Subject: Desk robot arm in our construction blocks

Hello,

We mould construction-block parts and sell them to schools and toy shops. Teachers keep asking for a robot arm that pupils from age 8 can build and then drive, to see how levers and gearing work. Please design one: a tabletop mechanical arm with four motors, built from blocks. We plan 30,000 kits a year.

The arm turns, lifts, bends and grips. It should carry 150 g, reach 280 mm out from the axis it turns on, and set a 40 mm cube from the table flat on a stack 120 mm high. It should turn through at least 300 degrees, and no joint should need more than 6 seconds for a quarter turn. If the key is let go or the battery dies, it stays where it is. It stands loose on the table and must not tip with its load. Parked, it goes on a shelf 450 mm deep and 300 mm wide, with 350 mm of headroom. It should weigh 1.1 kg at most.

It must fit our blocks: an 8.0 mm grid, round holes of 4.9 mm, and cross axles 4.7 mm across with 1.8 mm ribs. Leads end in our four-contact plug, 16 x 16 mm, which grips two 4.8 mm studs 8 mm apart. Our 2.4 GHz handset already exists. Supply is 7.4 V, and 12 W with all motors working. It charges from a USB charger, and a charge lasts a 45-minute lesson with two motors running half the time. EN 71-1 and EN 62115 apply.

Works cost, without handset and packaging, should stay under 32 euros. Every new tool counts against the project, so we like shapes that we can also sell loose.

We have a toolroom, injection presses and a paint line. Suppliers nearby do stampings, turned parts, die castings, sintered parts, extrusions, wire forms, circuit boards and vacuum forming.

Regards,
Product management, construction sets

---

**Reach, weight and tipping**

The arm stands loose, so its own weight has to balance it. I take a link of 176 mm from shoulder to elbow, 120 mm from elbow to the jaw pivots, and 90 mm of jaw. I estimate 0.20 kg for the link, 0.13 kg for the forearm and 0.04 kg for the jaws. With the arm level and 150 g gripped 376 mm out, the shoulder carries (0.20 x 0.088 + 0.13 x 0.241 + 0.04 x 0.346 + 0.15 x 0.376) x 9.81 = 1.17 N m. The elbow carries about 0.45 N m.

Arm and load weigh 5.1 N, with their centre 0.229 m ahead of the shoulder. The front rail is 0.100 m from the turning axis. If I put the shoulder over that axis, this arm tips the robot with (0.229 - 0.100) x 5.1 = 0.66 N m. The 0.58 kg below the shoulder hold it down with only 0.57 N m. So the column leans back. Four bent beams on the 3-4-5 triangle, which fits the grid, put the shoulder 66 mm behind the axis and 169 mm above the table. The tipping moment falls to 0.32 N m. Level reach falls from 386 to 320 mm, which the brief can spare.

A wrist would keep the cube flat, but it needs a fifth motor. Instead I keep the forearm at one angle. At 40 degrees down, with the link 5 degrees below level, the jaws reach a cube on the table. Raising the link to 50 degrees, where the elbow is at its full 90, lifts the cube by 176 x (sin 50 + sin 5) = 150 mm. That covers the stack, so shoulder and elbow each get 90 degrees.

**One motor, four trains**

Hobby servos would give position control, but they hold a pose only under power, need brackets off the grid, and cost more. The cost aim decides for one bought block motor, used four times: 48 mm long, 23.6 mm square, 400 rpm, 0.04 N m at 0.4 A. Four of them take 4 x 0.4 x 7.4 = 11.8 W. Each train has a worm to hold the pose, so there are no brakes. There are no position sensors either.

I count a yield of 0.35 for a greased worm and 0.92 for each spur stage. The shoulder then needs a ratio of at least 1.17 / (0.04 x 0.35 x 0.92²) = 99, and the 6-second limit allows 160. I choose 120.

| Axis | Ratio | Needed, N m | Rated, N m | At current limit, N m | Quarter turn |
|---|---|---|---|---|---|
| Base | 72 | 0.22, friction: 9 N on the ring x 0.3 x 0.08 m | 0.85 | 0.99 | 2.7 s |
| Shoulder | 120 | 1.17 | 1.42 | 1.97 | 4.5 s |
| Elbow | 80 | 0.45 | 0.95 | 1.10 | 3.0 s |
| Claw | 24 | 0.44, both jaws | 0.34 | 0.62 | 0.9 s |

The claw needs more than its rated torque, but only for the moment of squeezing; then the worm has to keep the grip, which is as open as the arm's own hold. At the limit each jaw presses with 0.31 / 0.0905 = 3.4 N. At a friction of 0.3 the two hold 2 N, against a load of 1.5 N.

Gears are module 1, because most of their centres then fall on the grid: 24 and 40 teeth stand 32 mm apart, which is four cells. The elbow's 16 and 40 teeth do not fit it so simply. Their shafts lie three cells by two apart, 28.8 mm instead of 28, so I shift the pinion's teeth out by 0.9 mm and let the large gear's teeth stand 1.2 mm above their pitch circle.

At the base, a worm straight on the 60-tooth turntable would sit 34 mm from the axis, off the grid. A 20-tooth pinion sits at 40 mm, so the worm drives that through two 24-tooth wheels. A ring 167 mm across hangs from the turret, 0.2 mm above the base frames. When the turret leans, the ring lands on them, and the turntable's snap-in retainer does not carry the tilt alone.

The shoulder's load is shared by a gear on each side. At the current limit each passes 1.97 / (2 x 0.020) = 49 N, or 59 N with a fifth added for uneven sharing. With teeth 4 mm wide, I estimate 64 MPa at the root of the 24-tooth idlers, and 64 x 1.17 / 1.97 = 38 at full load and reach. Acetal bears about 32 for long, and a stripped idler can drop the arm on a pupil's hand. So the idlers and the 40-tooth gears have teeth 6 mm wide, which brings the idlers to 43 and 25 MPa. But an idler's teeth bend both ways, for which handbooks allow about 0.7 of the 32, or 22. I must work out their load cycles before release; too many, and they need wider teeth still. The wide teeth stand 8 mm clear of the worm. Left to itself the motor would stall at 1 A and give 1.8 times as much, which acetal would not survive. So every motor has its own current limit, 0.56 A here.

Pupils steer by eye, so the shoulder needs a real stop. A sleeve 16 mm from the axis meets a lobe on a beam just past 85 degrees. It takes 1.97 / 0.016 = 123 N, or more where the lobe pushes at a slant. Without it the arm could swing over the back, beyond the rear rail.

**Leads on a body that turns**

A battery in the base would send leads through an axis that turns 350 degrees and has nothing to count its turns. The battery rides in the column instead, and no lead crosses the axis. Its box is closed with two screws, since children must not reach the cells without a tool. Switch and USB-C socket face the user below the front panels.

Elbow and claw leads pass close to the shoulder's axle and hang in a service loop. I estimate 9 mm to spare in the tighter one with the link upright. More slack could brush the worm wheel.

**Blocks, moulds and building order**

At this volume nearly everything is injection moulded. Beams, frames and panels are ABS, which is stiff and takes a good surface. Straight beams whose holes all run one way part at mid height with core pins from both halves, so they need no slides; the cross-drilled ones do. Pockets between the holes keep the walls even. Gears and pins are acetal, for low friction and spring. Worms are nylon, so they don't run on their own material. The 4- and 7-cell axles, which serve as the slow gearbox shafts, are glass-filled PBT for stiffness.

A kit holds about 400 pins, or 12 million a year, so the pins get the tools with most impressions. They are 4.8 mm in a 4.9 mm hole, so a whole row goes in at once; small ridges on the split ends give the friction. To save tools, one 24-tooth shape serves the base, the shoulder's worm wheel and one jaw. The wide idlers have a tool of their own, since a worm wheel 1 mm wider on each side could rub on the leads. The other jaw's gear has its teeth half a pitch on, so that one worm between them sets the jaws in mirror.

Motors, pack, plugs, the claw's extension lead, ports, switch, charging socket, foam tape and screws are bought. The circuit board holds the radio, four drivers and the charger.

The pupil pins the base frames together, then builds one wall of the column lying on its side, sets turntable and gearboxes on it, and closes them in with the other wall. The link is built the same way. The battery box's plugs go on near the end, then the front panels, which come off again for service.

**Against the brief**

- 150 g: met for torque at shoulder and elbow; the shoulder has 1.42 N m for 1.17. The claw's grip is to be tested, since it needs more than the rated torque and rests on a friction of 0.3.
- Reach: met with the arm level, 320 mm. At table height it ends at 175 + 161 - 66 = 270 mm; if you want the 280 there too, the link must dip further.
- Cube on a 120 mm stack: met for height, 150 mm of lift. Keeping the cube flat by eye, with two joints to steer, is to be tested.
- Turning: met, 350 degrees.
- Quarter turn: 4.5 s at the slowest if the motor keeps its 400 rpm; under full load to be tested.
- Holding without power: to be tested. The worm's lead angle is 7.1 degrees and the friction angle about 7.3. The thrust faces and the motor's reducer help. If the loaded arm still creeps, it can sink onto a hand, and its worm shafts need a friction washer each, for which shoulder and elbow have torque to spare.
- Not tipping: met by estimate. With the arm out level, 0.32 N m stand against 0.57. Held straight up against the stop, arm and load have their centre about 50 mm behind the turning axis, well inside the rails. What play and sag add is to be tested.
- Shelf: met, within 401 x 264 x 298 mm with the link raised 34 degrees and the forearm 20 degrees below level.
- Mass: met by estimate, 0.95 kg.
- Grid, plug and 7.4 V: met, with 8 mm pitch, 4.9 mm holes, 4.7 mm axles with 1.8 mm ribs, plugs for 4.8 mm studs 8 mm apart, and a 7.4 V pack. The handset link is to be tested.
- 12 W: met at rated load, but only just: 11.8 W, and 0.15 for radio and lamp. The loads in the table take about 8.5. All four motors at their limits take about 16.5 W until the controller ends the stall; if your 12 W cover that, it must cap their sum.
- Lesson: met on paper. 500 mAh at 0.42 A lasts 71 minutes.
- USB charging: the socket and charger are rated for 5 V at 0.5 A; the charger's circuit is to be tested.
- EN 71-1 and EN 62115: missed as long as no guard keeps the leads off the shoulder's worm wheel; the rest is to be tested.
- 32 euros: not costed; this and a count of the new tools are due before release. One motor type, no position sensors or brakes, and repeated shapes serve it.
- Building from age 8: not shown. Pupils have to try whether they manage 400 pins, at about 8 N for each pin end, or 48 for a row of six.

There are two more weak spots. The 8-tooth pinions, which I put at 50 MPa at the current limit, see 50 x 1.17 / 1.97 = 30 at full load; that is close to 32, so their life is to be tested. If they fail, they must be sintered steel. The other may not stay: if the service loop folds backward with the link level, a lead may come within 0.4 mm of the worm wheel. I will look at that on the first build. A chafed lead can short and run hot, so a guard has to stand between loop and wheel, which may cost a tool. Its shape has to be worked out, and whether the folded leads leave room for it. The model below lacks the guard, which holds up its release, and the washers, which do so only if the arm creeps.

design.py (build123d, millimetres) builds the pieces and their assembly, and ends with product, the parts list, where each made piece names the folder of its shop programs. Its other words: bodies: what moves as one, the first standing still; joins: how the copies of a body hold; joints: a tree, each at 0 in the pose drawn; couples: gears, screws, belts and cables; cables: drawn only; order: each copy with the way it comes from, and how far; show: about six seconds of the product at work; yearly: how many are made in a year; spec: the ratings, loads, sizes and flows of such a product; drives: what moves each axis; tools: tool points with their payload. Part 1 of 3:

FILE: design.py
"""Building-block mechanical arm: a four-motor tabletop arm of pins, beams, axles and gears on an 8 mm grid."""
import math
from collections import Counter, defaultdict, namedtuple
from functools import cache

from build123d import *


# ---------------------------------------------------------------- the block system
PITCH = 8
GAP = 0.1  # what a block leaves free at each face of its cell
THICK = PITCH - 2 * GAP  # a beam along its holes
THIN = PITCH / 2 - 2 * GAP  # a thin beam or half bush
WIDE = 7.4  # a beam across its holes
HOLE = 4.9  # round pin hole
SEAT = 6.1  # its counterbores, for the collars and barbs of pins
LAND = 3.1  # from the middle of a hole to the floor of each counterbore
LEAD = 0.3  # lead-in at the mouths of round holes and the ends of axles
DRAFT = 0.6
RIM = 1.05  # wall beside the pockets of a beam
POCKET = 2.6  # their depth
COVE = 0.5  # radius in the inside corners of thin walls
AXLE, RIB = 4.7, 1.8  # cross axle; it runs in a round hole with 0.2 of play
GRIP = 0.02  # of an axle's flanks in a cross hole; block moulds hold their sizes to about this
TIP_GRIP = 0.06  # of an axle's four tips in a cross hole
PINION_GRIP = 0.02  # the same in the 8-tooth pinion, whose wall is thin: 0.4% of strain
TIGHT = 0.08  # of a plug's stud, which holds by friction alone
PIN, PIN_BORE = 4.8, 2.8  # the block system's pin: its 0.1 of room in each hole takes up the scatter of the pitch, so that a row of pins goes in at once
RIDGES, RIDGES_LONG = HOLE + 0.06, 2.6  # across the two friction ridges behind the barbs, which the pin's legs press on the hole
COLLAR, COLLAR_LONG = 5.8, 1.5
LIP, LIP_WIDE, LIP_BACK = 5.5, 1.6, 60  # across a pin's two barbs, their width, and the slope that lets them out again
EASE = 0.03  # draft on the narrow shoulders of pins, which lie across the parting
SPLIT, SPLIT_LONG = 2.4, 7  # the round-ended slot that lets the barbs spring: about 8 N in, 20 N out, 1.6% strain
TONGUE, TONGUE_GAP = 6.4, 0.6  # the two tongues that carry a long pin's middle barbs, and the gap round them
BUSH, BUSH_WAIST, BUSH_SLOT = 7.4, 6.6, (3.6, 1)
PIPE_BEND = 7
TILE, TILE_WALL, PEG_CORE = 3.2, 1.2, 2.5
SEAM, SEAM_DEEP = 0.8, 0.3  # grooves in the faces of tiles
LONG_PEG = {"Grille": 1.5, "Tap": 1.5}  # in cells: these reach through a plate
STRUT = math.degrees(math.atan2(4, 3))  # bent beams follow the 3-4-5 triangle
JAW_BEND = 45
LOBE, LOBE_POCKET = PITCH / 2, 2.4  # how far the stop beam's lobe stands out, and across the pockets in it

# Gears and worms, module 1
MODULE, PRESSURE = 1, 20
ADDENDUM, DEDENDUM, BACKLASH, ROOT_ROUND = 0.8, 1.1, 0.2, 0.45
FACE, WIDE_FACE, WEB, GEAR_HUB = 4, 6, 1.6, 3.3  # the hub by its radius
Teeth = namedtuple("Teeth", "addendum dedendum shift clock", defaults=(ADDENDUM, DEDENDUM, 0, 0))
TEETH = {  # a tooth or a gap lies on each arm of the cross, so every gear fits either way round
    "Gear 8": Teeth(1, 1, clock=22.5),  # the corners of the cross lie under teeth
    "Gear 16": Teeth(0.7, 1.45, shift=0.9),  # 3 by 2 cells from its Gear 40: contact ratio 1.34, and 1.18 with the axles' play
    "Gear 16 wide": Teeth(dedendum=1.2),
    "Gear 24": Teeth(dedendum=1.4),
    "Gear 24 wide": Teeth(dedendum=1.4),
    "Gear 24 offset": Teeth(dedendum=1.4, clock=7.5),  # half a tooth on: on either side of the claw's worm, it sets the jaws in mirror
    "Gear 40": Teeth(1.2, 1.2),
}
WORM_D, WORM_TOOTH, WORM_LONG = 8, 1.35, 2 * PITCH - 2 * GAP
WORM_LEAD = math.pi * MODULE
DISC, DISC_HOLES, DISC_SLIT = 24, 6, (11, 1)

# Curved panels
PANEL_R, PANEL_WALL = 11.8, 1
PANEL_EDGE = 1.5 * PITCH - GAP
PANEL_IN = PITCH / 2 + GAP  # the cells under a panel stay free up to here
RELIEF, RELIEF_AT = 2.6, Vector(0, -6.1, 6.1)  # cores out the corner of a panel's end
SLIT, SLIT_Z, SLIT_DEEP = (21, 1.2), 5, 5.8
WINDOW, WINDOW_AT, NOTCH_AT = (3.5, 1), (17.5, 2), (23, 1.5)  # the slit and the three-cornered notch near each end of a short panel
FAIRING = [(0, -12), (24, -12), (32, 0), (39, 8), (39, 12), (0, 12)]
FIN = [(0, -12), (30, -12), (38, -8), (42, -1), (42, 2), (36, 4), (36, 12), (0, 12)]
HEAD_FIN_RISE = 12

# Turntable and ring
TABLE_TEETH = 60
TABLE_BORE, TABLE_HUB, TABLE_FLANGE, TABLE_SEAT = 11, 23.4, 26.4, 27.2  # radii
TABLE_FLOOR, TABLE_STEP = -2.1, 0.6  # heights from the middle of the teeth
BEAD, BEAD_AT = 0.5, 2.2  # the retainer's snap bead, and the height of its crest
GATE_FLAT = 26.8  # from the retainer's axis to the flat that keeps its gate's vestige off the ring
RUN = 0.2  # running clearance
RING_R, RING_TEETH, RING_TOOTH_THICK = 80, 140, 3

# Motor, plug and battery box
MOTOR_LONG, MOTOR_SIDE, MOTOR_CHAMFER, MOTOR_NOSE = 48, 23.6, 4, 16
PLUG, PLUG_HIGH, PLUG_LEAD = 15.8, 6.4, 5.1  # the block system's 2 by 2 plug; its lead leaves this far behind its face
STUD, STUD_HIGH, STUDS = 4.8, 1.7, [(e * PITCH / 2, -PITCH / 2) for e in (-1, 1)]  # the block system's studs, on the side of the lead
RIDGE, CONTACT, CONTACT_PITCH = (12.4, 4.8), (1, 3.2, 1.2), 2.54  # the key beside them, and the slots in which its four contacts lie sunk
CONTACTS = [((k - 1.5) * CONTACT_PITCH, PITCH / 2) for k in range(4)]
PORTS = [Pos(x * PITCH, y * PITCH) * Rot(0, 0, 180 * (y > 0)) for x in (-1, 1) for y in (-1, 1)]  # each lead leaves away from the other row
BOX_SIDE, BOX_ENDS, BOX_DEEP, BOX_WALL = 39.6, (-34, 46), 19.4, 1.4  # about the middle of the ports
BOX_CORNER, BOX_COVE = 2.4, BOX_WALL / 2  # radii of its upright edges, and inside round its floor
BOX_PINS = [(e * 2 * PITCH, 2) for e in (-1, 1)]  # holes in its floor
LID_THICK, LID_LIP, LID_RIB = 1.6, 2.4, 1.1
BOARD_SIDE, BOARD_ENDS, BOARD_THICK, BOARD_Z = 34, (-32, 17), 1.6, 7
PORT_FACE, PIN_HOLE = 3.8, 1  # how deep the ports lie in the lid's well; the board's holes for their pins
CONSOLE_Y = -27  # switch, screw and charging socket stand in a row, in the open below the column's front panels
BOARD_SCREW, END_SCREW, SWITCH_AT, USB_AT = (0, CONSOLE_Y), (0, BOX_ENDS[1] + 2.2), (10, CONSOLE_Y), (-10, CONSOLE_Y)
SCREW_LONG, PILOT, BOSS, PROP = 9.5, 1.7, 4.8, 3.2  # tapping screw 2.2, its pilot hole and its post; the post under the ports
SLIDER, KNOB, KNOB_PROUD = (10.4, 8, 1.6), (5, 5.6), 2.4  # the slider's plate covers the lid's slot in both positions
USB, USB_MOUTH = (8.9, 3.2), (8.3, 2.6)  # USB Type-C receptacle: shell and mouth
PACK, PACK_AT, TAPE = (32, 25, 14.4), 31, (25, 20, 0.5)  # two pouch cells 702530 on foam tape, with 1.5 free to swell
PACK_PADS = [(4.2 * (k - 1.5), 11) for k in range(4)]  # where its wires enter the board: thermistor, middle tap, minus, plus
RIBBON, WIRE = 1.6, 1.7  # thickness of a motor's flat lead, and a 0.25 mm2 wire of the pack

# Slide switch, as sold
SLIDE_SWITCH_L = 8.5  # body length along the travel
SLIDE_SWITCH_W = 3.7  # body width
SLIDE_SWITCH_H = 3.5  # body height, along the lever
SLIDE_SWITCH_TURN = 0  # 0: lever up from the board, 90: lever level with the board
SLIDE_SWITCH_MID = 1.75  # height of the body's middle above the board
SLIDE_SWITCH_LEVER = 2  # how far the lever stands out
SLIDE_SWITCH_LEVER_X = 2  # lever size along the travel
SLIDE_SWITCH_LEVER_Y = 1.5  # lever size across
SLIDE_SWITCH_TRAVEL = 2  # travel from one position to the next
SLIDE_SWITCH_WAYS = 2  # positions
SLIDE_SWITCH_PINS = [[-2.5, 0], [0, 0], [2.5, 0]]  # pins' places on the board, x and y
SLIDE_SWITCH_PEGS = []  # x of the frame's solder legs, if it has them
SLIDE_SWITCH_PIN = 0.6  # pin width

# ---------------------------------------------------------------- the arm
DECK_Z = PITCH / 2  # holes of the base frames
FRONT_X, REAR_X, SIDE_Y = 96, -104, 128  # edge rails
RING_Z, TABLE_Z, TURRET_Z, BASE_MOTOR_Z = 12, 28, 36, 52
PLACARD_TILT = 33  # back from upright, held by its friction pins
FOOT_X = 24  # bend of the column's front struts
BOX_AT = (62, 0, 1.5 * PITCH - GAP - BOX_DEEP)  # middle of the four ports on the battery box's lid, in the column
SHOULDER_AT = (160, 0, -8)  # along the column, across, backward
SOCKET_AT = (48, 8, -28)  # face of the extension lead's socket, under the middle link
LINK, FOREARM, JAW_Y = 176, 120, 16
LINK_ANGLE, FOREARM_ANGLE, JAW_ANGLE = 34.4, -20.3, 62
LINK_RANGE, ELBOW_RANGE = (-5, 85), (-90, 0)
JAW_RANGE = (37.5, 135)
BASE_RANGE = 350
MOTOR_RATED, MOTOR_PER_AMP, MOTOR_RPM = 0.04, 0.1, 400  # N m at 0.4 A; left to itself it would stall at 1 A
LIMIT_OHMS = {"base": 0.43, "shoulder": 0.36, "elbow": 0.43, "claw": 0.27}  # the shunt under each motor's bridge, which chops at 0.2 V
LIMIT_AMPS = {joint: 0.2 / ohms for joint, ohms in LIMIT_OHMS.items()}  # 0.47, 0.56, 0.47 and 0.74
SPUR_YIELD, WORM_YIELD = 0.92, 0.35  # the worm's counts its thrust face; both get a smear of silicone grease, for a friction of 0.12

X, Y, Z = Vector(1, 0, 0), Vector(0, 1, 0), Vector(0, 0, 1)
UPRIGHT = (Align.CENTER, Align.CENTER, Align.MIN)

# ---------------------------------------------------------------- holes and stems
# A port is one cell of a hole or stem: its middle, its axis, its kind, the way of one rib, its length, and its grip on an axle's tips.
Port = namedtuple("Port", "at axis kind rib long grip", defaults=(None, PITCH, TIP_GRIP))
MARKS = {"O": (Z, "round"), "+": (Z, "cross"), "o": (Y, "round"), "x": (Y, "cross")}


def row(marks, start=Vector(), way=X, long=PITCH):
    """Holes along a line: O and + are round and cross holes through the face, o and x through the side."""
    return [Port(start + way * PITCH * k, *MARKS[m], way, long) for k, m in enumerate(marks) if m != " "]


def stems(kinds, start=0):
    """Cells of a pin or axle along X: p is a split end with barbs, s a shank with barbed tongues, a a cross axle."""
    return [Port(X * (start + PITCH * k), X, {"p": "pin", "s": "shank", "a": "axle"}[m]) for k, m in enumerate(kinds)]


def sockets(way, *cells):
    return [Port(way * PITCH * k, way, "cross", Z) for k in cells]


def heading(angle):
    return X.rotate(Axis.Z, angle)


def frame_holes(cells):
    half = (cells - 1) // 2 * PITCH
    sides = [p for y in (-2, 2) for p in row(("Oo" * cells)[:cells], Vector(-half, y * PITCH))]
    return sides + [Port(Vector(x, y * PITCH), X, "round", Y) for x in (-half, half) for y in (-1, 0, 1)]


def panel_ends(cells, ends=(-1, 1), middle=0):
    return [Port(Vector(middle + e * (cells - 1) / 2 * PITCH, y, z), X, "round", Y) for e in ends for y, z in PANEL_CELLS]


def pegs(name, places):
    """Split pins that point down."""
    return [Port(Vector(x, y, (0.5 - LONG_PEG.get(name, 1)) * PITCH), Z, "pin") for x, y in places]


BARS = {
    **{f"Beam {n}": "O" * n for n in (1, 2, 3, 5, 6, 7, 9, 15)},
    **{f"Cross beam {n}": ("Oo" * n)[:n] for n in (3, 7, 11, 15)},
    "Cross beam 5": "OoooO", "Pin block": "OOx",
}
THIN_BARS = {"Thin beam 2": "++", "Thin beam 5": "+OOO+"}
AXLES = (2, 3, 4, 5, 6, 7, 9, 10)
PINS = {"Pin": "pp", "Long pin": "psp", "Axle pin": "ap", "Long axle pin": "asp"}
STRUT_LINE = [X * 3 * PITCH, Vector(), heading(180 - STRUT) * 5 * PITCH]
L_LINE = [X * 2 * PITCH, Vector(), Y * 2 * PITCH]
TIE_LINE = [X * 3 * PITCH, Vector(), Y * 2 * PITCH]
STOP_LINE = [Vector(PITCH, -LOBE), X * PITCH, *TIE_LINE]
JAW_KNEE = X * 6 * PITCH + Vector(2 * PITCH, 2 * PITCH)
JAW_LINE = [Vector(), X * 6 * PITCH, JAW_KNEE, JAW_KNEE + heading(2 * JAW_BEND) * 2 * PITCH]
PANEL_CELLS = [(-PITCH, 0), (0, PITCH), (PITCH, PITCH)]
RING_HOLES = [Vector(RING_R, 0).rotate(Axis.Z, a) for a in (10, 16, 74, 80)] + [Vector(8, 6) * PITCH, Vector(7, 7) * PITCH, Vector(6, 8) * PITCH]
EYES_24 = [heading(45 + 90 * k) * 5.7 for k in range(4)]
HUB = Port(Vector(), Z, "round", X)
CROSS = Port(Vector(), Z, "cross", X)
TILES = {  # length, width, height, corner radius, pegs
    "Deck": (23 * PITCH, 5 * PITCH, TILE, 0.4, [(x * e * PITCH, y * PITCH) for x, y in ((10, 2), (8, -2), (6, 2), (4, -2)) for e in (-1, 1)]),
    "Placard tile": (4 * PITCH, 4 * PITCH, TILE, 0.4, [(-4, -8), (4, -8)]),
    "Grille": (2 * PITCH, PITCH, TILE, 0.4, [(-4, 0)]),
    "Oval cover": (2 * PITCH, PITCH, 5.6, 3.8, [(0, 0)]),
    "Nose tile": (3 * PITCH, PITCH, 4, 3.8, [(-PITCH, 0), (PITCH, 0)]),
}
PORTS_OF = {
    **{name: row(marks) for name, marks in BARS.items()},
    **{name: row(marks, long=PITCH / 2) for name, marks in THIN_BARS.items()},
    **{name: stems(kinds) for name, kinds in PINS.items()},
    **{f"Axle {n}": stems("a" * n) for n in AXLES},
    **{f"Gear {n}": [CROSS] for n in (12, 16, "16 wide", 20, 24, "24 wide", "24 offset")},
    **{name: pegs(name, size[4]) for name, size in TILES.items()},
    "Gear 8": [CROSS._replace(grip=PINION_GRIP)],
    "Gear 40": [CROSS._replace(at=X * PITCH * k) for k in range(-2, 3)] + [CROSS._replace(at=Y * PITCH * k) for k in (-2, -1, 1, 2)],
    **{name: [CROSS._replace(long=PITCH / 2)] for name in ("Crown 12", "Crown 20", "Disc")},
    "Frame 7": frame_holes(7),
    "Frame 11": frame_holes(11),
    "Square block": row("OOO", X * -PITCH) + [p for y in (-1, 1) for p in row("oOo", Vector(-PITCH, y * PITCH))],
    "Worm block": row("OO", X * -PITCH) + [p for y in (-1, 1) for p in row("oOo", Vector(-PITCH, y * PITCH))],
    "Offset block": row("OO", X * -PITCH / 2) + [p for y in (-1, 1) for p in row("oOo", Vector(-PITCH, y * PITCH))],
    "L beam": row("OOO") + row(" OO", way=Y),
    **{name: row("OOOO") + row(" O+", way=Y) for name in ("Tie beam", "Stop beam")},
    "Strut": row("OOO+") + row(" OOOO+", way=heading(180 - STRUT)),
    "Jaw beam": row("+OOOOOO") + row("OO+", JAW_KNEE, heading(2 * JAW_BEND)),
    "End connector": [HUB] + sockets(X, 1),
    "Line connector": [HUB] + sockets(X, 1) + sockets(-X, 1),
    "Corner": [HUB] + sockets(X, 1) + sockets(Y, 1),
    "Pipe elbow": sockets(X, 1) + sockets(Y, 1),
    "Eye pin": [HUB] + stems("p", PITCH),
    "Eye axle": [HUB] + stems("a", PITCH),
    "Axle hub": [HUB] + stems("a", PITCH) + stems("a", -PITCH),
    "Joiner 2": sockets(X, 0, 1),
    "Joiner 3": sockets(X, 0, 1, 2),
    "Bush": sockets(X, 0),
    "Half bush": [Port(Vector(), X, "cross", Z, PITCH / 2)],
    "Worm": sockets(X, -0.5, 0.5),
    "Hose": [],
    "Tap": pegs("Tap", [(0, 0)]),
    "Ring quarter": [HUB._replace(at=p) for p in RING_HOLES] + [Port(Vector(RING_R, 0, -2), Z, "cross", X, 4), Port(Vector(0, RING_R, 2), Z, "cross", X, 4)],
    "Turntable ring": [p for y in (-2, 2) for p in row("ooo", Vector(-1, y, -1) * PITCH)],
    "Turntable hub": [p for y in (-2, 2) for p in row("ooo", Vector(-1, y, 1) * PITCH)],
    "Turntable retainer": [],
    "Panel 7": panel_ends(7) + row("O   O", Vector(-2, -1) * PITCH) + row("oo oo", Vector(-2, 1, 1) * PITCH),
    "Panel 11": panel_ends(11) + row("ooo   ooo", Vector(-4, -1) * PITCH) + row("O O O O", Vector(-3, 1, 1) * PITCH),
    "Panel end": [Port(Vector(0, -PITCH), X, "cross", Y), Port(Vector(0, 0, PITCH), X, "round", Y)],
    "Flat panel": [p for y in (-1, 1) for p in row("oOo oOo", Vector(-3, y) * PITCH)],
    "Head fin": row("O   O") + row("O", Y * PITCH),
    "Battery case": [CROSS._replace(at=Vector(x, y, BOX_DEEP - THICK / 2)) for x, y in BOX_PINS],
    "Motor case": [Port(Vector(-PITCH / 2) + way * PITCH, X, "round", way) for way in (Y, -Y, Z, -Z)],
    "Motor output": sockets(X, -0.5),
    "Socket": [HUB._replace(at=Z * PITCH / 2)],
}
for side, hand in (("left", 1), ("right", -1)):
    first = panel_ends(1, (1,), hand * PITCH / 2)
    PORTS_OF[f"Fairing {side}"] = first + row("O", Vector(hand * 1.5, -1) * PITCH)
    PORTS_OF[f"Fin {side}"] = first + row("OO", Vector(hand * 3, 1, 1) * PITCH, X * hand)


# ---------------------------------------------------------------- features that many blocks share
def cross_section(across, rib):
    with BuildSketch() as section:
        Rectangle(across, rib)
        Rectangle(rib, across)
        Circle(across / 2, mode=Mode.INTERSECT)
    return section.sketch


def rod(at, axis, d, start, end):
    return Solid.make_cylinder(d / 2, end - start, Plane(at + axis * start, z_dir=axis))


def turned(points, axis=Axis.Z):
    """A solid of revolution from (radius, place along the axis) points."""
    with BuildPart() as solid:
        with BuildSketch(Plane.XZ):
            Polygon(*[p if axis == Axis.Z else p[::-1] for p in points], align=None)
        revolve(axis=axis)
    return solid.part


def hole_mouth(half):
    """(radius, height) up one end of a round hole: the land that grips, a lead-in, and a counterbore with draft."""
    land = half - (PITCH / 2 - LAND)
    return [(HOLE / 2, land - LEAD), (HOLE / 2 + 0.05, land), (SEAT / 2 - 0.05, land), (SEAT / 2, half), (0, half)]


@cache
def hole_tool(kind, long, grip):
    """The room of one hole along Z: round with a counterbore at each end, a cross with a lead-in at each end, or a blind cross."""
    half = long / 2
    if kind == "round":
        return turned([(r, -z) for r, z in hole_mouth(half)[::-1]] + hole_mouth(half))
    mouth = [(0, half - GAP - 1.7), (1.7 + GAP, half), (0, half)]
    mouths = [turned([(r, e * z) for r, z in mouth]) for e in ((-1, 1) if kind == "cross" else (1,))]
    with BuildPart() as tool:
        extrude(Pos(0, 0, -half) * cross_section(AXLE - grip, RIB - GRIP), amount=long)
        add(mouths)
    return tool.part


def hole_tools(ports):
    return [Plane(p.at, p.rib, p.axis).location * hole_tool(p.kind, p.long, p.grip) for p in ports if p.kind in ("round", "cross")]


def socket_tools(ports):
    """Blind cross holes, which open along their axes."""
    return [Plane(p.at, p.rib, p.axis).location * hole_tool("blind", p.long, p.grip) for p in ports]


def open_hole(at, outward):
    """A pin hole with one counterbore; its inner end opens into a free room."""
    return [Plane(at, z_dir=outward).location * turned([(0, -LAND - GAP), (HOLE / 2, -LAND - GAP), *hole_mouth(PITCH / 2)])]


def side_hole_tools(ports, middle=Vector()):
    """Holes across the pull that are drawn from outside; their inner ends open into a hollow."""
    return [tool for p in ports if p.axis != Z for tool in open_hole(p.at, p.axis * math.copysign(1, (p.at - middle).dot(p.axis)))]


def drafted(face, way, depth, draft=DRAFT):
    """A face drawn that way, growing smaller."""
    prism = Solid.extrude(face, way * depth)
    walls = [wall for wall in prism.faces() if abs(wall.normal_at().dot(way)) < 0.5]
    return prism.draft(walls, Plane(face.center(), z_dir=way), draft)


def slab(sketch, thick=THICK):
    """A plate about the parting plane, with draft both ways."""
    half = drafted(sketch.face(), Z, thick / 2)
    return half.fuse(half.mirror(Plane.XY))


def window_tool(sketch):
    """An opening through a plate, narrowest at the parting plane."""
    half = drafted(Pos(0, 0, -PITCH / 2) * sketch.face(), Z, PITCH / 2)
    return half.fuse(half.mirror(Plane.XY))


def pocket_tools(sketch, thick=THICK, depth=POCKET):
    """Pockets from both faces, which keep the walls even."""
    return [drafted(Pos(0, 0, e * thick / 2) * face, Z * -e, depth, 1) for face in sketch.faces() for e in (-1, 1)]


@cache
def waist():
    """The two three-cornered pockets between neighbouring holes."""
    with BuildSketch() as pockets:
        Polygon((0, 0.9), (1.25, WIDE / 2 - RIM), (-1.25, WIDE / 2 - RIM), align=None)
        mirror(about=Plane.XZ)
    return pockets.sketch


def waists(ports, thick=THICK):
    face = [p.at for p in ports if p.axis == Z]
    pairs = [(a, b) for k, a in enumerate(face) for b in face[:k] if abs((a - b).length - PITCH) < GAP]
    tools = pocket_tools(waist(), thick, thick / 2 - 1.3)
    return [Plane((a + b) / 2, b - a, Z).location * tool for a, b in pairs for tool in tools]


def stroke(points):
    """The outline of a beam along a bent line."""
    with BuildSketch() as outline:
        for a, b in zip(points, points[1:]):
            SlotCenterPoint((a + b) / 2, b, WIDE)
    return outline.sketch


def bar(marks, thick=THICK):
    """A straight beam; each end is round about its own hole."""
    ports, last = row(marks, long=thick + 2 * GAP), (len(marks) - 1) * PITCH
    tools = hole_tools(ports) + waists(ports, thick)
    with BuildSketch() as plan:
        with Locations((0, 0), (last, 0)):
            Circle(WIDE / 2)
        if last:
            Rectangle(last + (THICK / 2 if marks[-1] in "ox" else 0), WIDE, align=(Align.MIN, Align.CENTER))
    body = slab(plan.sketch, thick)
    with BuildPart() as beam:
        add(body)
        if marks[-1] in "ox":
            with BuildSketch(Plane.XZ):
                with Locations((last + WIDE / 2, 0)):
                    Rectangle(WIDE, 2 * PITCH)
                with Locations((last, 0)):
                    Circle(WIDE / 2, mode=Mode.SUBTRACT)
            extrude(amount=PITCH, both=True, mode=Mode.SUBTRACT)
        add(tools, mode=Mode.SUBTRACT)
    return beam.part


def frame(cells):
    """An open frame, five cells wide, with holes through face and sides."""
    ports, long = frame_holes(cells), (cells - 1) * PITCH
    with BuildSketch() as outside:
        RectangleRounded(long + WIDE, 4 * PITCH + WIDE, WIDE / 2)
    with BuildSketch() as window:
        Rectangle(long - WIDE, 4 * PITCH - WIDE)
        # inside, the counterbores of the side holes are flutes that the mould can draw
        with GridLocations(2 * PITCH, 0, cells // 2, 1):
            Rectangle(SEAT + 2 * GAP, 4 * PITCH - 2 * LAND + GAP)
        with GridLocations(0, PITCH, 1, 3):
            Rectangle(long - 2 * LAND + GAP, SEAT + 2 * GAP)
    tools = hole_tools([p for p in ports if p.axis == Z]) + side_hole_tools(ports)
    body, opening = slab(outside.sketch), window_tool(window.sketch)
    with BuildPart() as piece:
        add(body)
        add([opening, *tools], mode=Mode.SUBTRACT)
    return piece.part


def bent_beam(name, line, extra=()):
    body, ports = slab(stroke(line)), PORTS_OF[name]
    flares = pocket_tools(cross_section(AXLE + 0.06, RIB + 0.06), depth=1.2)  # draft at both mouths of a cross hole
    tools = hole_tools(ports) + waists(ports) + list(extra) + [Plane(p.at, p.rib, Z).location * flare for p in ports if p.kind == "cross" for flare in flares]
    with BuildPart() as beam:
        add(body)
        add(tools, mode=Mode.SUBTRACT)
    return beam.part


def barbs(end):
    """Two wedges on the Y sides of a pin, in the counterbore of the cell that ends here, and a friction ridge behind each."""
    foot, nose = end - PITCH / 2 + LAND - 0.24, end - 1.5 * GAP
    back = [(d / 2, foot + (d / 2 - 2) / math.tan(math.radians(LIP_BACK))) for d in (LIP, RIDGES)]
    lip = turned([(2, foot - RIDGES_LONG), (2, nose), (2.3, nose), *back, (RIDGES / 2, foot - RIDGES_LONG + LEAD)], Axis.X)
    with BuildPart() as pair:
        add(lip)
        with Locations((end, 0, 0)):
            Box(PITCH, PITCH, LIP_WIDE, mode=Mode.INTERSECT)
    return pair.solids()


def pin_stem(cells, start=PITCH / 2, draft=0):
    """Half a collar at start, then a hollow friction pin along +X with a split, barbed end; one of two cells has two barbed tongues as well."""
    root, end, r = start + COLLAR_LONG / 2, start + cells * PITCH, PIN / 2
    tip, middle = end - GAP, end - PITCH
    bore = PIN_BORE / 2 - cells * PITCH * math.tan(math.radians(draft))
    tube = turned([(bore, start), (COLLAR / 2, start), (COLLAR / 2, root - EASE), (r, root), (r, tip - LEAD), (r - 0.2, tip - EASE), (PIN_BORE / 2, tip)], Axis.X)
    wedges = [*barbs(end), *[wedge.rotate(Axis.X, 90) for wedge in barbs(middle) if cells == 2]]
    with BuildPart() as stem:
        add([tube, *wedges])
        with BuildSketch():
            with Locations((tip, 0)):
                SlotOverall(2 * (TONGUE if cells == 2 else SPLIT_LONG), SPLIT)
            if cells == 2:
                with Locations((middle - TONGUE, 0)):
                    Rectangle(TONGUE + TONGUE_GAP - GAP, LIP_WIDE + GAP + 2 * TONGUE_GAP, align=(Align.MIN, Align.CENTER))
                    Rectangle(TONGUE - GAP, LIP_WIDE + GAP, align=(Align.MIN, Align.CENTER), mode=Mode.SUBTRACT)
        extrude(amount=PITCH, both=True, mode=Mode.SUBTRACT)
    return stem.part


def axle_stem(start, end):
    """A cross axle along X with a lead-in at both ends."""
    r = AXLE / 2
    blank = turned([(0, start), (r - LEAD, start), (r, start + LEAD), (r, end - LEAD), (r - LEAD, end), (0, end)], Axis.X)
    with BuildPart() as stem:
        add(blank)
        with BuildSketch(Plane.YZ.offset(start)):
            with GridLocations(RIB + r, RIB + r, 2, 2):
                Rectangle(r, r)
        extrude(amount=end - start, mode=Mode.SUBTRACT)
    return stem.part


def pin(kinds):
    """One cell, a collar, and one or two cells of split pin."""
    middle = PITCH / 2
    far = pin_stem(len(kinds) - 1)
    if kinds[0] == "p":
        near = [Rot(0, 0, 180) * pin_stem(1, -middle)]
    else:
        near = [axle_stem(GAP - middle, middle + 1), turned([(0, middle - EASE), (COLLAR / 2, middle), (PIN_BORE / 2 + LEAD, middle + 1.2), (0, middle + 1.2)], Axis.X)]
    with BuildPart() as piece:
        add([far, *near])
    return piece.part


def axle(cells):
    return axle_stem(GAP - PITCH / 2, (cells - 0.5) * PITCH - GAP)


def sleeve(profile, ports):
    """A round piece along X with a cross hole right through."""
    blank = turned(profile, Axis.X)
    start, end = profile[0][1] - GAP, profile[-1][1] + GAP
    tool = hole_tools([ports[0]._replace(at=X * (start + end) / 2, long=end - start)])
    with BuildPart() as piece:
        add(blank)
        add(tool, mode=Mode.SUBTRACT)
    return piece.part


def joiner(cells):
    a, b, r = GAP - PITCH / 2, (cells - 0.5) * PITCH - GAP, WIDE / 2
    return sleeve([(0, a), (r - LEAD, a), (r, a + LEAD), (r, b - LEAD), (r - LEAD, b), (0, b)], PORTS_OF[f"Joiner {cells}"])


def connector(name):
    """A hub with a pin hole, and arms in its plane: axle sockets, axles or a pin."""
    hub, *arms = PORTS_OF[name]
    with BuildSketch() as plan:
        Circle(THICK / 2)
    adds, tools = [slab(plan.sketch)], hole_tools([hub])
    for arm in arms:
        place = Plane(Vector(), arm.at, Z).location
        end = 1.5 * PITCH - GAP if arm.kind == "cross" else PITCH / 2 - GAP * (arm.kind == "axle")
        adds.append(place * turned([(0, 0), (WIDE / 2 - GAP, 0), (WIDE / 2 - GAP, end), (0, end)], Axis.X))
        if arm.kind == "cross":
            tools += socket_tools([arm])
        else:
            adds.append(place * (pin_stem(1) if arm.kind == "pin" else axle_stem(LAND, 1.5 * PITCH - GAP)))
    with BuildPart() as piece:
        add(adds)
        add(tools, mode=Mode.SUBTRACT)
    return piece.part


def teeth_of(shape):
    return TABLE_TEETH if shape == "Turntable ring" else int(shape.split()[1])


def form_of(shape):
    return TEETH.get(shape, Teeth())


def tooth_outline(shape):
    """Involute teeth, with straight flanks under the base circle and round roots."""
    teeth, form = teeth_of(shape), form_of(shape)
    pitch_r, pressure = MODULE * teeth / 2, math.radians(PRESSURE)
    base, tip, root = pitch_r * math.cos(pressure), pitch_r + form.shift + form.addendum, pitch_r + form.shift - form.dedendum
    thick = (WORM_LEAD - BACKLASH) / 2 + 2 * form.shift * math.tan(pressure)
    involute = lambda a: math.tan(a) - a
    half = lambda r: math.degrees(thick / (2 * pitch_r) + involute(pressure) - involute(math.acos(min(base / r, 1))))
    foot = root + ROOT_ROUND
    low = base if base > foot + GAP else foot
    flank = [(r, half(r)) for r in (low, (low + tip) / 2, tip)]
    up, down = [heading(-h) * r for r, h in flank], [heading(h) * r for r, h in flank[::-1]]
    feet = [heading(a) * foot for a in (-half(low), half(low), 360 / teeth - half(low))]
    with BuildLine() as tooth:
        if low > foot:
            Line(feet[0], up[0])
            Line(down[-1], feet[1])
        ThreePointArc(*up)
        Line(up[-1], down[0])
        ThreePointArc(*down)
        ThreePointArc(feet[1], heading(180 / teeth) * root, feet[2])
    return Face(Wire([e.rotate(Axis.Z, form.clock + 360 * k / teeth) for k in range(teeth) for e in tooth.edges()]))


def web_room(rim, bosses, cove):
    """The room over a gear's web; with a cove, rim and bosses rise from the web in that radius, and bosses that all but touch are joined."""
    margin = cove + GAP / 2 if cove else 0
    with BuildSketch(Plane.XY.offset(WEB / 2)) as plan:
        Circle(rim - margin)
        if cove:
            with Locations(*bosses):
                Circle(GEAR_HUB + margin, mode=Mode.SUBTRACT)
    floors = [Face(f.outer_wire().offset_2d(margin), [w.offset_2d(-margin) for w in f.inner_wires()]) for f in plan.sketch.faces()] if cove else plan.sketch.faces()
    with BuildPart() as room:
        extrude(floors, amount=PITCH / 2, dir=Z)
        if cove:
            fillet(edges().group_by(Axis.Z)[0], cove)
    return room.part


def gear(shape, face=FACE, eyes=(), windows=(), cove=0):
    """A spur gear: rim, web and a hub round each cross hole; eyes are pin holes in the web, windows small openings."""
    ports, outline, form = PORTS_OF[shape], tooth_outline(shape), form_of(shape)
    root = MODULE * teeth_of(shape) / 2 + form.shift - form.dedendum
    rim, hub = root - 1.3, min(GEAR_HUB, root - GAP)
    tools, room = hole_tools(ports), web_room(rim, [*(p.at for p in ports), *eyes], cove) if rim > hub + 1 else None
    with BuildPart() as wheel:
        extrude(Pos(0, 0, -face / 2) * outline, amount=face, dir=Z)
        if room:
            add([room, room.mirror(Plane.XY)], mode=Mode.SUBTRACT)
        with Locations(*[p.at for p in ports]):
            Cylinder(hub, THICK)
        if eyes:
            with Locations(*eyes):
                Cylinder(GEAR_HUB, FACE + 2)  # as long as a pin's barbs reach, whatever the face
                Cylinder(HOLE / 2, PITCH, mode=Mode.SUBTRACT)
        if windows:
            with Locations(*windows):
                Cylinder((rim - hub) / 2 - 0.2, PITCH, mode=Mode.SUBTRACT)
        add(tools, mode=Mode.SUBTRACT)
    return wheel.part


def crown(teeth):
    """A flat bevel wheel, used as a valve's handwheel."""
    r, h = MODULE * teeth / 2, THIN / 2
    cone = turned([(0, -h), (r - 1.6, -h), (r + 0.6, 0), (r + 0.6, h - 0.9), (r - 0.4, h - 0.9), (r - 0.4, h), (0, h)])
    outline, tools = tooth_outline(f"Crown {teeth}"), hole_tools(PORTS_OF[f"Crown {teeth}"])
    with BuildPart() as wheel:
        extrude(Pos(0, 0, -h) * outline, amount=2 * h, dir=Z)
        add(cone, mode=Mode.INTERSECT)
        with Locations((0, 0, h - 0.5)):
            Cylinder(r - 0.2, 1)
        add(tools, mode=Mode.SUBTRACT)
    return wheel.part


def peg(name):
    """A split pin under a tile."""
    return Plane((0, 0, 0), -Z, Y).location * pin_stem(LONG_PEG.get(name, 1), 0, DRAFT)


def tile(name):
    """A smooth hollow tile with pegs that go into pin holes."""
    long, wide, high, corner, places = TILES[name]
    stem = peg(name)
    with BuildPart() as piece:
        with BuildSketch():
            RectangleRounded(long - 2 * GAP, wide - 2 * GAP, corner)
        extrude(amount=high, taper=1)
        with BuildSketch():
            RectangleRounded(long - 2 * GAP - 2 * TILE_WALL, wide - 2 * GAP - 2 * TILE_WALL, max(corner - TILE_WALL, 0.3))
        extrude(amount=high - TILE_WALL, taper=1, mode=Mode.SUBTRACT)
        with Locations(*places):
            add(stem)
            Cone(3.2, 3.3, high - 1, align=UPRIGHT)
            Cone(PEG_CORE / 2, PEG_CORE / 2 - GAP / 2, high - TILE_WALL, align=UPRIGHT, mode=Mode.SUBTRACT)
    return piece.part


def grooved_tile(name, across, along=()):
    """A tile with seams across and along its face."""
    plain, (long, wide, high) = tile(name), TILES[name][:3]
    with BuildPart() as piece:
        add(plain)
        with BuildSketch(Plane.XY.offset(high)):
            with Locations(*[(x, 0) for x in across]):
                Rectangle(SEAM, wide)
            for y in along:
                with Locations((0, y)):
                    Rectangle(long, SEAM)
        extrude(amount=-SEAM_DEEP, mode=Mode.SUBTRACT)
    return piece.part


def panel_section(inset=0.0, low=-THICK / 2, edge=PANEL_EDGE):
    """What lies under a panel's outside, seen along its length: a flat, a quarter round and a short skirt."""
    r = PANEL_R - inset
    with BuildSketch(Plane.YZ) as section:
        with BuildLine():
            CenterArc((0, 0), r, 90, 90)
            Polyline((-r, 0), (-r + GAP * low / (THICK / 2), low), (edge - inset + 0.2 * bool(inset), low), (edge - inset - GAP * bool(inset), r), (0, r))
        make_face()
    return section.sketch


def panel_bar(start, end, inset=0.0, low=-THICK / 2):
    return extrude(Pos(start, 0, 0) * panel_section(inset, low), amount=end - start, dir=X, mode=Mode.PRIVATE)


def free_cells(start, end):
    """The room under a panel that beams run through."""
    with BuildSketch(Plane.YZ.offset(start)) as room:
        Polygon((-PANEL_IN - 0.2, -PITCH), (2 * PITCH, -PITCH), (2 * PITCH, PANEL_IN), (-PANEL_IN, PANEL_IN), align=None)
    return extrude(room.sketch, amount=end - start, mode=Mode.PRIVATE)


def panel(name, start, end, plan=None, blocks=()):
    """A curved shell with a drilled block at its ends, bosses for the holes through its face, and holes in its edge."""
    ports = PORTS_OF[name]
    ends = sorted({p.at.X for p in ports if p.axis == X})
    inside = [ends[0] + LAND if ends[0] < start + PITCH else start - 1, ends[-1] - LAND if ends[-1] > end - PITCH else end + 1]
    whole, free = panel_bar(start, end), free_cells(start - 1, end + 1)
    with BuildSketch(Plane.XY.offset(-PITCH)) as long:
        Polygon((inside[0] - 0.2, -12), (inside[1] + 0.2, -12), (inside[1] + 0.2, 12), (inside[0] - 0.2, 12), align=None)
    room = panel_bar(inside[0] - 1, inside[1] + 1, PANEL_WALL, -PITCH)
    room = room.fillet(COVE, room.edges().filter_by(Axis.X).group_by(Axis.Z)[-1].group_by(Axis.Y)[-1])
    hollow = room & extrude(long.sketch, amount=3 * PITCH, dir=Z, taper=DRAFT, mode=Mode.PRIVATE)
    bosses, tools = list(blocks), side_hole_tools(ports, X * (start + end) / 2)
    for p in ports:
        if p.axis == Z:
            bosses.append(Solid.make_cone(3.88, 4.08, 2 * PITCH, Plane(p.at - Z * THICK / 2)))
            tools += hole_tools([p]) + [Solid.make_cone(SEAT / 2 - 0.01, SEAT / 2 + 0.13, 1.5 * PITCH, Plane(p.at + Z * THICK / 2))]
        elif p.axis == Y and p.at.Y > 0:
            with BuildSketch(Plane(p.at - Y * (LAND - GAP), X, -Y.rotate(Axis.X, 0.8))) as ear:
                Circle(WIDE / 2 - GAP)
                Polygon((GAP - WIDE / 2, 0), (WIDE / 2 - GAP, 0), (PITCH / 2 + GAP, 1), (PITCH / 2 + 0.3, 12), (-PITCH / 2 - 0.3, 12), (-PITCH / 2 - GAP, 1), align=None)
            bosses.append(extrude(ear.sketch, amount=-PITCH, mode=Mode.PRIVATE))
    tools += [rod(RELIEF_AT + X * x, X, RELIEF, -PITCH / 2, PITCH / 2) for x in ends]
    with BuildPart() as shell:
        add(whole)
        add([hollow, free], mode=Mode.SUBTRACT)
        add([boss & whole for boss in bosses])
        if plan:
            with BuildSketch():
                Polygon(*plan, align=None)
                fillet(vertices().filter_by(lambda v: abs(v.X) > PITCH and abs(v.Y) < PANEL_R), 3)
            extrude(amount=2 * PITCH, both=True, mode=Mode.INTERSECT)
        add(tools, mode=Mode.SUBTRACT)
    return shell.part


def tapered_panel(name, plan):
    """A panel cut to this plan; a web ties the bosses of two neighbouring holes."""
    holes = [p.at for p in PORTS_OF[f"{name} left"] if p.axis == Z]
    webs = [drafted(Pos((a + b) / 2 + Z * THICK / 2) * Face.make_rect(PITCH, WIDE), -Z, THICK) for a, b in zip(holes, holes[1:])]
    return panel(f"{name} left", GAP, max(x for x, _ in plan) + 1, plan, webs)


def other_hand(left):
    with BuildPart() as right:
        add(left)
        mirror(about=Plane.YZ, mode=Mode.REPLACE)
    return right.part


def lugs(up):
    """The two three-hole lugs of a turntable half, above or below it."""
    with BuildPart() as lug:
        with BuildSketch(Plane.XY.offset(THICK / 2 - 0.5)):
            with Locations((0, 2 * PITCH + (THICK / 2 - LAND) / 2)):
                Rectangle(2 * PITCH + WIDE + 0.2, THICK / 2 + LAND)
        extrude(amount=PITCH / 2 + WIDE / 2 + 0.6, taper=DRAFT)
        fillet(edges().group_by(Axis.Z)[-1].sort_by(Axis.X)[::3], WIDE / 2 - 0.2)
    return [Rot(0, 0, a) * Rot(0, 90 - 90 * up, 0) * lug.part for a in (0, 180)]


# ---------------------------------------------------------------- the pieces
def make_beam_1(): return bar(BARS["Beam 1"])
def make_beam_2(): return bar(BARS["Beam 2"])
def make_beam_3(): return bar(BARS["Beam 3"])
def make_beam_5(): return bar(BARS["Beam 5"])
def make_beam_6(): return bar(BARS["Beam 6"])
def make_beam_7(): return bar(BARS["Beam 7"])
def make_beam_9(): return bar(BARS["Beam 9"])
def make_beam_15(): return bar(BARS["Beam 15"])
def make_cross_beam_3(): return bar(BARS["Cross beam 3"])
def make_cross_beam_5(): return bar(BARS["Cross beam 5"])
def make_cross_beam_7(): return bar(BARS["Cross beam 7"])
def make_cross_beam_11(): return bar(BARS["Cross beam 11"])
def make_cross_beam_15(): return bar(BARS["Cross beam 15"])
def make_pin_block(): return bar(BARS["Pin block"])
def make_thin_beam_2(): return bar(THIN_BARS["Thin beam 2"], THIN)
def make_thin_beam_5(): return bar(THIN_BARS["Thin beam 5"], THIN)
def make_frame_7(): return frame(7)
def make_frame_11(): return frame(11)
def make_l_beam(): return bent_beam("L beam", L_LINE)
def make_tie_beam(): return bent_beam("Tie beam", TIE_LINE)
def make_strut(): return bent_beam("Strut", STRUT_LINE)
def make_pin(): return pin(PINS["Pin"])
def make_long_pin(): return pin(PINS["Long pin"])
def make_axle_pin(): return pin(PINS["Axle pin"])
def make_long_axle_pin(): return pin(PINS["Long axle pin"])
def make_axle_2(): return axle(2)
def make_axle_3(): return axle(3)
def make_axle_4(): return axle(4)
def make_axle_5(): return axle(5)
def make_axle_6(): return axle(6)
def make_axle_7(): return axle(7)
def make_axle_9(): return axle(9)
def make_axle_10(): return axle(10)
def make_joiner_2(): return joiner(2)
def make_joiner_3(): return joiner(3)
def make_end_connector(): return connector("End connector")
def make_line_connector(): return connector("Line connector")
def make_corner(): return connector("Corner")
def make_eye_pin(): return connector("Eye pin")
def make_eye_axle(): return connector("Eye axle")
def make_axle_hub(): return connector("Axle hub")
def make_gear_8(): return gear("Gear 8", THICK)
def make_gear_12(): return gear("Gear 12", WIDE_FACE)
def make_gear_16(): return gear("Gear 16", windows=[heading(45 + 90 * k) * 4.7 for k in range(4)])
def make_gear_16_wide(): return gear("Gear 16 wide", WIDE_FACE)
def make_gear_20(): return gear("Gear 20", WIDE_FACE)
def make_gear_24(): return gear("Gear 24", eyes=EYES_24)
def make_gear_24_offset(): return gear("Gear 24 offset", eyes=EYES_24)

def make_gear_24_wide(): return gear("Gear 24 wide", WIDE_FACE, eyes=EYES_24)
def make_gear_40(): return gear("Gear 40", WIDE_FACE, eyes=[heading(90 * k + a) * 12.6 for k in range(4) for a in (27, 63)], cove=COVE)
def make_crown_12(): return crown(12)
def make_crown_20(): return crown(20)
def make_deck(): return tile("Deck")
def make_placard_tile(): return tile("Placard tile")
def make_oval_cover(): return grooved_tile("Oval cover", across=[0], along=[0])
def make_nose_tile(): return grooved_tile("Nose tile", across=[-PITCH / 2, PITCH / 2])
def make_fairing_left(): return tapered_panel("Fairing", FAIRING)
def make_fairing_right(): return other_hand(make_fairing_left())
def make_fin_left(): return tapered_panel("Fin", FIN)
def make_fin_right(): return other_hand(make_fin_left())


def make_panel_7():
    """A slit and a notch mark each end of the face."""
    plain, (x, y) = panel("Panel 7", GAP - 3.5 * PITCH, 3.5 * PITCH - GAP), NOTCH_AT
    with BuildPart() as shell:
        add(plain)
        with BuildSketch(Plane.XY.offset(PANEL_R)):
            with Locations(WINDOW_AT):
                Rectangle(*WINDOW)
            mirror(about=Plane.YZ)
        extrude(amount=-PANEL_WALL - GAP, mode=Mode.SUBTRACT)
        with BuildSketch(Plane.XY.offset(PANEL_R)):
            Polygon((x + 1, y - 1.5), (x + 1, y + 1.5), (x - 1.5, y + 1.5), align=None)
            mirror(about=Plane.YZ)
        extrude(amount=-PANEL_WALL / 2, mode=Mode.SUBTRACT)
    return shell.part


def make_panel_11():
    """Two groups of three holes run through the skirt; a slit beside each keeps their block thin."""
    with BuildSketch(Plane.XY.offset(PANEL_R)) as plan:
        with Locations((0, LAND - 2 * PITCH + GAP)), GridLocations(6 * PITCH, 0, 2, 1):
            Rectangle(3 * PITCH, 2 * PITCH)
    plain = panel("Panel 11", GAP - 5.5 * PITCH, 5.5 * PITCH - GAP, blocks=[drafted(face, -Z, 2 * PITCH) for face in plan.sketch.faces()])
    with BuildPart() as shell:
        add(plain)
        with BuildSketch(Plane.XZ.offset(PANEL_R)):
            with Locations((0, SLIT_Z)), GridLocations(6 * PITCH, 0, 2, 1):
                Rectangle(*SLIT)
        extrude(amount=-SLIT_DEEP, taper=DRAFT, mode=Mode.SUBTRACT)
    return shell.part


def make_jaw_beam():
    """Bent twice, with a long slot between the bends."""
    with BuildSketch() as slot:
        with Locations((JAW_LINE[1] + JAW_LINE[2]) / 2):
            SlotOverall(14, HOLE, rotation=JAW_BEND)
    return bent_beam("Jaw beam", JAW_LINE, [window_tool(slot.sketch)])


def make_stop_beam():
    """A tie beam with a round lobe on its back, which ends the shoulder's travel upward."""
    with BuildSketch() as pocket:
        with Locations((PITCH, -(HOLE / 2 + LOBE + WIDE / 2) / 2)):
            Circle(LOBE_POCKET / 2)
    return bent_beam("Stop beam", STOP_LINE, pocket_tools(pocket.sketch))


def square_block(name):
    """Holes in a cross through the face; the four corner holes run across, and open into slits that take the pins' barbs."""
    side, ports = 2 * PITCH + WIDE, PORTS_OF[name]
    with BuildSketch() as plan:
        Rectangle(WIDE + 1, side)
        for port in ports:
            if port.at.X and not port.at.Y:
                SlotCenterPoint(port.at / 2, port.at, WIDE)
        with GridLocations(0, 2 * (PITCH + (WIDE / 2 - LAND) / 2), 1, 2):
            Rectangle(2 * PITCH, WIDE / 2 + LAND)
    corners = [rod(p.at, Y * math.copysign(1, p.at.Y), WIDE, -LAND, WIDE / 2) for p in ports if p.axis == Y]
    tools = hole_tools([p for p in ports if p.axis == Z]) + side_hole_tools(ports)
    body = slab(plan.sketch)
    with BuildPart() as block:
        add([body, *corners])
        add(tools, mode=Mode.SUBTRACT)
    return block.part


def make_square_block():
    return square_block("Square block")


def make_worm_block():
    """A square block with one arm left out, where a 24-tooth worm wheel turns."""
    return square_block("Worm block")


def make_offset_block():
    """A square block whose two middle holes lie half a cell off the grid, for a worm on a 16-tooth wheel."""
    return square_block("Offset block")


def make_plate():
    """Three cells long, under the grille and the tap, whose pegs pass through it."""
    with BuildSketch() as plan:
        RectangleRounded(3 * PITCH - 2 * GAP, THICK, 0.4)
    body = slab(plan.sketch, THIN)
    with BuildPart() as plate:
        add(body)
        with GridLocations(PITCH, 0, 3, 1):
            Cylinder((COLLAR + GAP) / 2, PITCH, mode=Mode.SUBTRACT)
    return plate.part


def make_bush():
    """Two flanges, and a waist with a slot on each side."""
    a, r, w = THICK / 2, BUSH / 2, BUSH_WAIST / 2
    plain = sleeve([(0, -a), (r, -a), (r, 1.2 - a), (w, 1.6 - a), (w, a - 1.6), (r, a - 1.2), (r, a), (0, a)], PORTS_OF["Bush"])
    with BuildPart() as bush:
        add(plain)
        with BuildSketch():
            SlotOverall(*BUSH_SLOT)
        extrude(amount=PITCH, both=True, mode=Mode.SUBTRACT)
    return bush.part


def make_half_bush():
    a, r, w = THIN / 2, BUSH / 2, BUSH_WAIST / 2
    return sleeve([(0, -a), (r, -a), (r, 1 - a), (w, 0), (r, a - 1), (r, a), (0, a)], PORTS_OF["Half bush"])


def make_hose():
    """A ribbed sleeve, five cells long, that slides on an axle."""
    a, ribs = 2.5 * PITCH - GAP, 13
    step = 2 * a / ribs
    wave = [(r, -a + step * (k + f)) for k in range(ribs) for r, f in ((3.3, 0), (3.8, 0.3), (3.8, 0.7))]
    return turned([(HOLE / 2, -a), *wave, (3.3, a), (HOLE / 2, a)], Axis.X)


def make_pipe_elbow():
    end, tools = 1.5 * PITCH - GAP, socket_tools(PORTS_OF["Pipe elbow"])
    with BuildPart() as elbow:
        with BuildLine():
            FilletPolyline((end, 0), (0, 0), (0, end), radius=PIPE_BEND)
        with BuildSketch(Plane.YZ.offset(end)):
            Circle(WIDE / 2)
        sweep()
        add(tools, mode=Mode.SUBTRACT)
    return elbow.part


def make_worm():
    """One right-hand start; a crest lies on +Y at the middle."""
    slope, r = math.tan(math.radians(PRESSURE)), WORM_D / 2
    tip, root = r + ADDENDUM, r - DEDENDUM + GAP
    turn = lambda radius: 360 * (WORM_TOOTH / 2 + (r - radius) * slope) / WORM_LEAD
    flank = [root + (tip - root) * k / 4 for k in range(5)]
    with BuildSketch(Plane.YZ.offset(-3 * WORM_LEAD)) as section:
        with BuildLine():
            for e in (-1, 1):
                Spline(*[heading(e * turn(q)) * q for q in flank])
            ThreePointArc(heading(-turn(tip)) * tip, (tip, 0), heading(turn(tip)) * tip)
            ThreePointArc(heading(turn(root)) * root, (-root, 0), heading(-turn(root)) * root)
        make_face()
    one_turn = Solid.extrude_linear_with_rotation(section.sketch.face(), X * -3 * WORM_LEAD, X * WORM_LEAD, 360)
    skin = [Pos(k * WORM_LEAD, 0, 0) * f for k in range(6) for f in one_turn.faces() if f.geom_type != GeomType.PLANE]
    thread = Solid(Shell([section.sketch.face(), *skin, Pos(6 * WORM_LEAD, 0, 0) * section.sketch.face()]))
    tool = hole_tools([Port(Vector(), X, "cross", Z, 2 * PITCH)])
    with BuildPart() as worm:
        add(thread.fix())
        Box(WORM_LONG, 2 * WORM_D, 2 * WORM_D, mode=Mode.INTERSECT)
        add(tool, mode=Mode.SUBTRACT)
    return worm.part


def make_disc():
    """A grooved wheel with six holes and a slit hub."""
    r, h = DISC / 2, THIN / 2
    blank = turned([(0, -h), (r, -h), (r, 1 - h), (r - 1, 0), (r, h - 1), (r, h), (r - 1.2, h), (r - 1.4, h - 0.6), (3.4, h - 0.6), (3.2, h), (0, h)])
    tools = hole_tools(PORTS_OF["Disc"])
    with BuildPart() as disc:
        add(blank)
        with PolarLocations(7.6, DISC_HOLES, start_angle=30):
            Cylinder(HOLE / 2, PITCH, mode=Mode.SUBTRACT)
        add(tools, mode=Mode.SUBTRACT)
        with BuildSketch():
            SlotOverall(*DISC_SLIT)
        extrude(amount=THIN, both=True, mode=Mode.SUBTRACT)
    return disc.part


def make_grille():
    plain = tile("Grille")
    with BuildPart() as grille:
        add(plain)
        with Locations((0, 0, TILE)):
            Box(2 * PITCH - 1, PITCH - 1, 1.6)
            with Locations((0, 0, 0.8)), GridLocations(0, 2.6, 1, 2):
                Box(2 * PITCH, 1.2, 2, mode=Mode.SUBTRACT)
    return grille.part


def make_tap():
    """A round cap with an upright lever."""
    stem, cap = peg("Tap"), turned([(PEG_CORE / 2, 0), (3.8, 0), (3.7, TILE), (1.6, TILE + 0.6), (1.3, 8.8), (0.7, 9.5), (0, 9.5), (0, 2), (PEG_CORE / 2 - GAP / 2, 2)])
    with BuildPart() as tap:
        add([stem, cap])
    return tap.part


def sector(inner, outer, start, end):
    with BuildSketch() as plan:
        with BuildLine():
            CenterArc((0, 0), inner, start, end - start)
            CenterArc((0, 0), outer, start, end - start)
            for a in (start, end):
                Line(heading(a) * inner, heading(a) * outer)
        make_face()
    return plan.sketch


def make_ring_quarter():
    """A quarter of the ring: a curved beam with half-lap ends, long slots, and teeth on a shelf inside."""
    pitch_r, step, lap = MODULE * RING_TEETH / 2, 360 / RING_TEETH, 2.5
    inner, outer = RING_R - WIDE / 2, RING_R + WIDE / 2
    body, tools = slab(sector(inner, outer, -lap, 90 + lap)), hole_tools(PORTS_OF["Ring quarter"])
    for a, b in ((3.8, 7), (19.5, 33.5), (39.8, 42), (48, 50.2), (56.5, 70.5), (83, 86.2)):
        tools += pocket_tools(sector(inner + 1.4, outer - 1.4, a, b), depth=3)
    for a, e in ((0, 1), (90, -1)):
        tools.append(drafted(Pos(0, 0, e * PITCH / 2) * sector(inner - 1, outer + 1, a - lap - 0.3, a + lap + 0.3).face(), Z * -e, PITCH / 2 + GAP))
    teeth = [heading(step * (k + f)) * (pitch_r + d) for k in range(1, RING_TEETH // 4 - 1) for f, d in ((0.1, 1), (0.35, -0.8), (0.65, -0.8), (0.9, 1))]
    back = [heading(a) * (inner + 0.5) for a in (90 - 1.1 * step, 45, 1.1 * step)]
    with BuildPart() as quarter:
        add(body)
        with BuildSketch(Plane.XY.offset(-RING_TOOTH_THICK)):
            add(Face(Wire([*Wire.make_polygon([back[2], *teeth, back[0]], close=False).edges(), Edge.make_three_point_arc(*back)])))
        extrude(amount=RING_TOOTH_THICK, dir=Z)
        add(tools, mode=Mode.SUBTRACT)
    return quarter.part


def bead(radius):
    """(radius, height) over the turntable's snap bead: a long lead-in, a crest, and a back of under 45 degrees that strips off its core."""
    return [(radius, TABLE_STEP + LEAD), (radius + BEAD + GAP / 2, BEAD_AT - LEAD), (radius + BEAD + GAP / 2, BEAD_AT + LEAD), (radius, BEAD_AT + 3 * LEAD)]


def make_turntable_ring():
    """The fixed half: a toothed tray with a stepped bore, on two lugs."""
    h, outline = THICK / 2, tooth_outline("Turntable ring")
    room = turned([(0, -h), (TABLE_BORE, -h), (TABLE_BORE, TABLE_FLOOR), (TABLE_FLANGE + RUN, TABLE_FLOOR), (TABLE_FLANGE + RUN, TABLE_STEP),
                   (TABLE_SEAT, TABLE_STEP), *bead(TABLE_SEAT), (TABLE_SEAT, h - LEAD), (TABLE_SEAT + LEAD, h), (0, h)])
    stock, tools = lugs(-1), side_hole_tools(PORTS_OF["Turntable ring"])
    with BuildPart() as ring:
        extrude(Pos(0, 0, -h) * outline, amount=2 * h, dir=Z)
        add(room, mode=Mode.SUBTRACT)
        add(stock)
        add(tools, mode=Mode.SUBTRACT)
    return ring.part


def make_turntable_hub():
    """The turning half: an upturned cup whose flange runs on the tray's floor."""
    h, low, high = THICK / 2, TABLE_FLOOR + GAP / 2, TABLE_STEP - RUN - GAP / 2
    cup = turned([(TABLE_BORE, h), (TABLE_HUB - 0.05, h), (TABLE_HUB, high), (TABLE_FLANGE, high), (TABLE_FLANGE, low), (TABLE_HUB - 2, low), (TABLE_HUB - 2.1, h - 2), (TABLE_BORE, h - 2)])
    stock, tools = lugs(1), side_hole_tools(PORTS_OF["Turntable hub"])
    with BuildPart() as hub:
        add([cup, *stock])
        add(tools, mode=Mode.SUBTRACT)
    return hub.part


def make_turntable_retainer():
    """Snaps into the tray down to its step, over the hub's flange; its gate lies sunk on a flat."""
    inner, outer, h = TABLE_HUB + RUN, TABLE_SEAT - GAP / 2, THICK / 2
    blank = turned([(inner, TABLE_STEP), (outer - LEAD, TABLE_STEP), *bead(outer), (outer, h), (inner + LEAD, h), (inner, h - LEAD)])
    with BuildPart() as retainer:
        add(blank)
        split(bisect_by=Plane.YZ.offset(GATE_FLAT), keep=Keep.BOTTOM)
    return retainer.part


def make_panel_end():
    """One cell of the curved part of a panel, a little short, to clear the teeth of the elbow's large gears."""
    blank, free, tools = panel_bar(-WIDE / 2, WIDE / 2), free_cells(-PITCH, PITCH), hole_tools(PORTS_OF["Panel end"])
    with BuildPart() as end:
        add(blank)
        add([free, rod(RELIEF_AT, X, RELIEF, -PITCH, PITCH), *tools], mode=Mode.SUBTRACT)
        split(bisect_by=Plane.XZ.offset(-THICK / 2), keep=Keep.TOP)
    return end.part


def make_flat_panel():
    """A smooth lid, three cells by seven, with holes in its face and both long sides."""
    ports, long, wide, h = PORTS_OF["Flat panel"], 7 * PITCH - 2 * GAP, 3 * PITCH - 2 * GAP, THICK / 2
    with BuildSketch() as plan:
        RectangleRounded(long, wide, 1)
    face = [p for p in ports if p.axis == Z]
    body, tools = slab(plan.sketch), hole_tools(face) + side_hole_tools(ports)
    with BuildPart() as lid:
        add(body)
        with BuildSketch(Plane.XY.offset(-h)):
            Rectangle(long - 2, 2 * (PITCH - LAND + GAP))
            Rectangle(PITCH, wide - 2.6)
            with Locations(*[p.at for p in face]):
                Circle(WIDE / 2, mode=Mode.SUBTRACT)
        extrude(amount=THICK - RIM, taper=DRAFT, mode=Mode.SUBTRACT)
        add(tools, mode=Mode.SUBTRACT)
    return lid.part


def make_head_fin():
    """A thin blade with a flange along its curved back, and three eyes."""
    ports, tail, top = PORTS_OF["Head fin"], 4 * PITCH, HEAD_FIN_RISE
    with BuildSketch() as plan:
        with BuildLine():
            Polyline((tail + 3.5, 2.5), (tail + 3.5, -3.5), (-3.5, -3.5), (-3.5, top - 2.5), (-1, top))
            ThreePointArc((-1, top), (tail / 2 + 2, top - 1), (tail + 3.5, 2.5))
        make_face()
    with BuildSketch() as hollow:
        with BuildLine():
            Polyline((tail - 2, 3.6), (tail - 2, -5), (2, -5), (2, top - 1))
            ThreePointArc((2, top - 1), (tail / 2, top - 1.9), (tail - 2, 3.6))
        make_face()
        with Locations(*[p.at for p in ports]):
            Circle(3.6, mode=Mode.SUBTRACT)
        Rectangle(2 * 3, 3 * PITCH, mode=Mode.SUBTRACT)
    body, tools = slab(plan.sketch), hole_tools(ports) + pocket_tools(hollow.sketch, depth=3)
    with BuildPart() as fin:
        add(body)
        add(tools, mode=Mode.SUBTRACT)
    return fin.part


def box_plan(inset=0.0):
    """The outline of the battery box, about the middle of its ports."""
    low, high = BOX_ENDS
    with BuildSketch() as plan:
        with Locations((0, (low + high) / 2)):
            RectangleRounded(BOX_SIDE - 2 * inset, high - low - 2 * inset, max(BOX_CORNER - inset, COVE + GAP))
    return plan.sketch


def box_nose():
    """The lug for the screw at the box's far end."""
    with BuildSketch() as plan:
        with Locations(END_SCREW):
            Circle(BOSS / 2)
            Rectangle(BOSS, 3, align=(Align.CENTER, Align.MAX))
    return plan.sketch
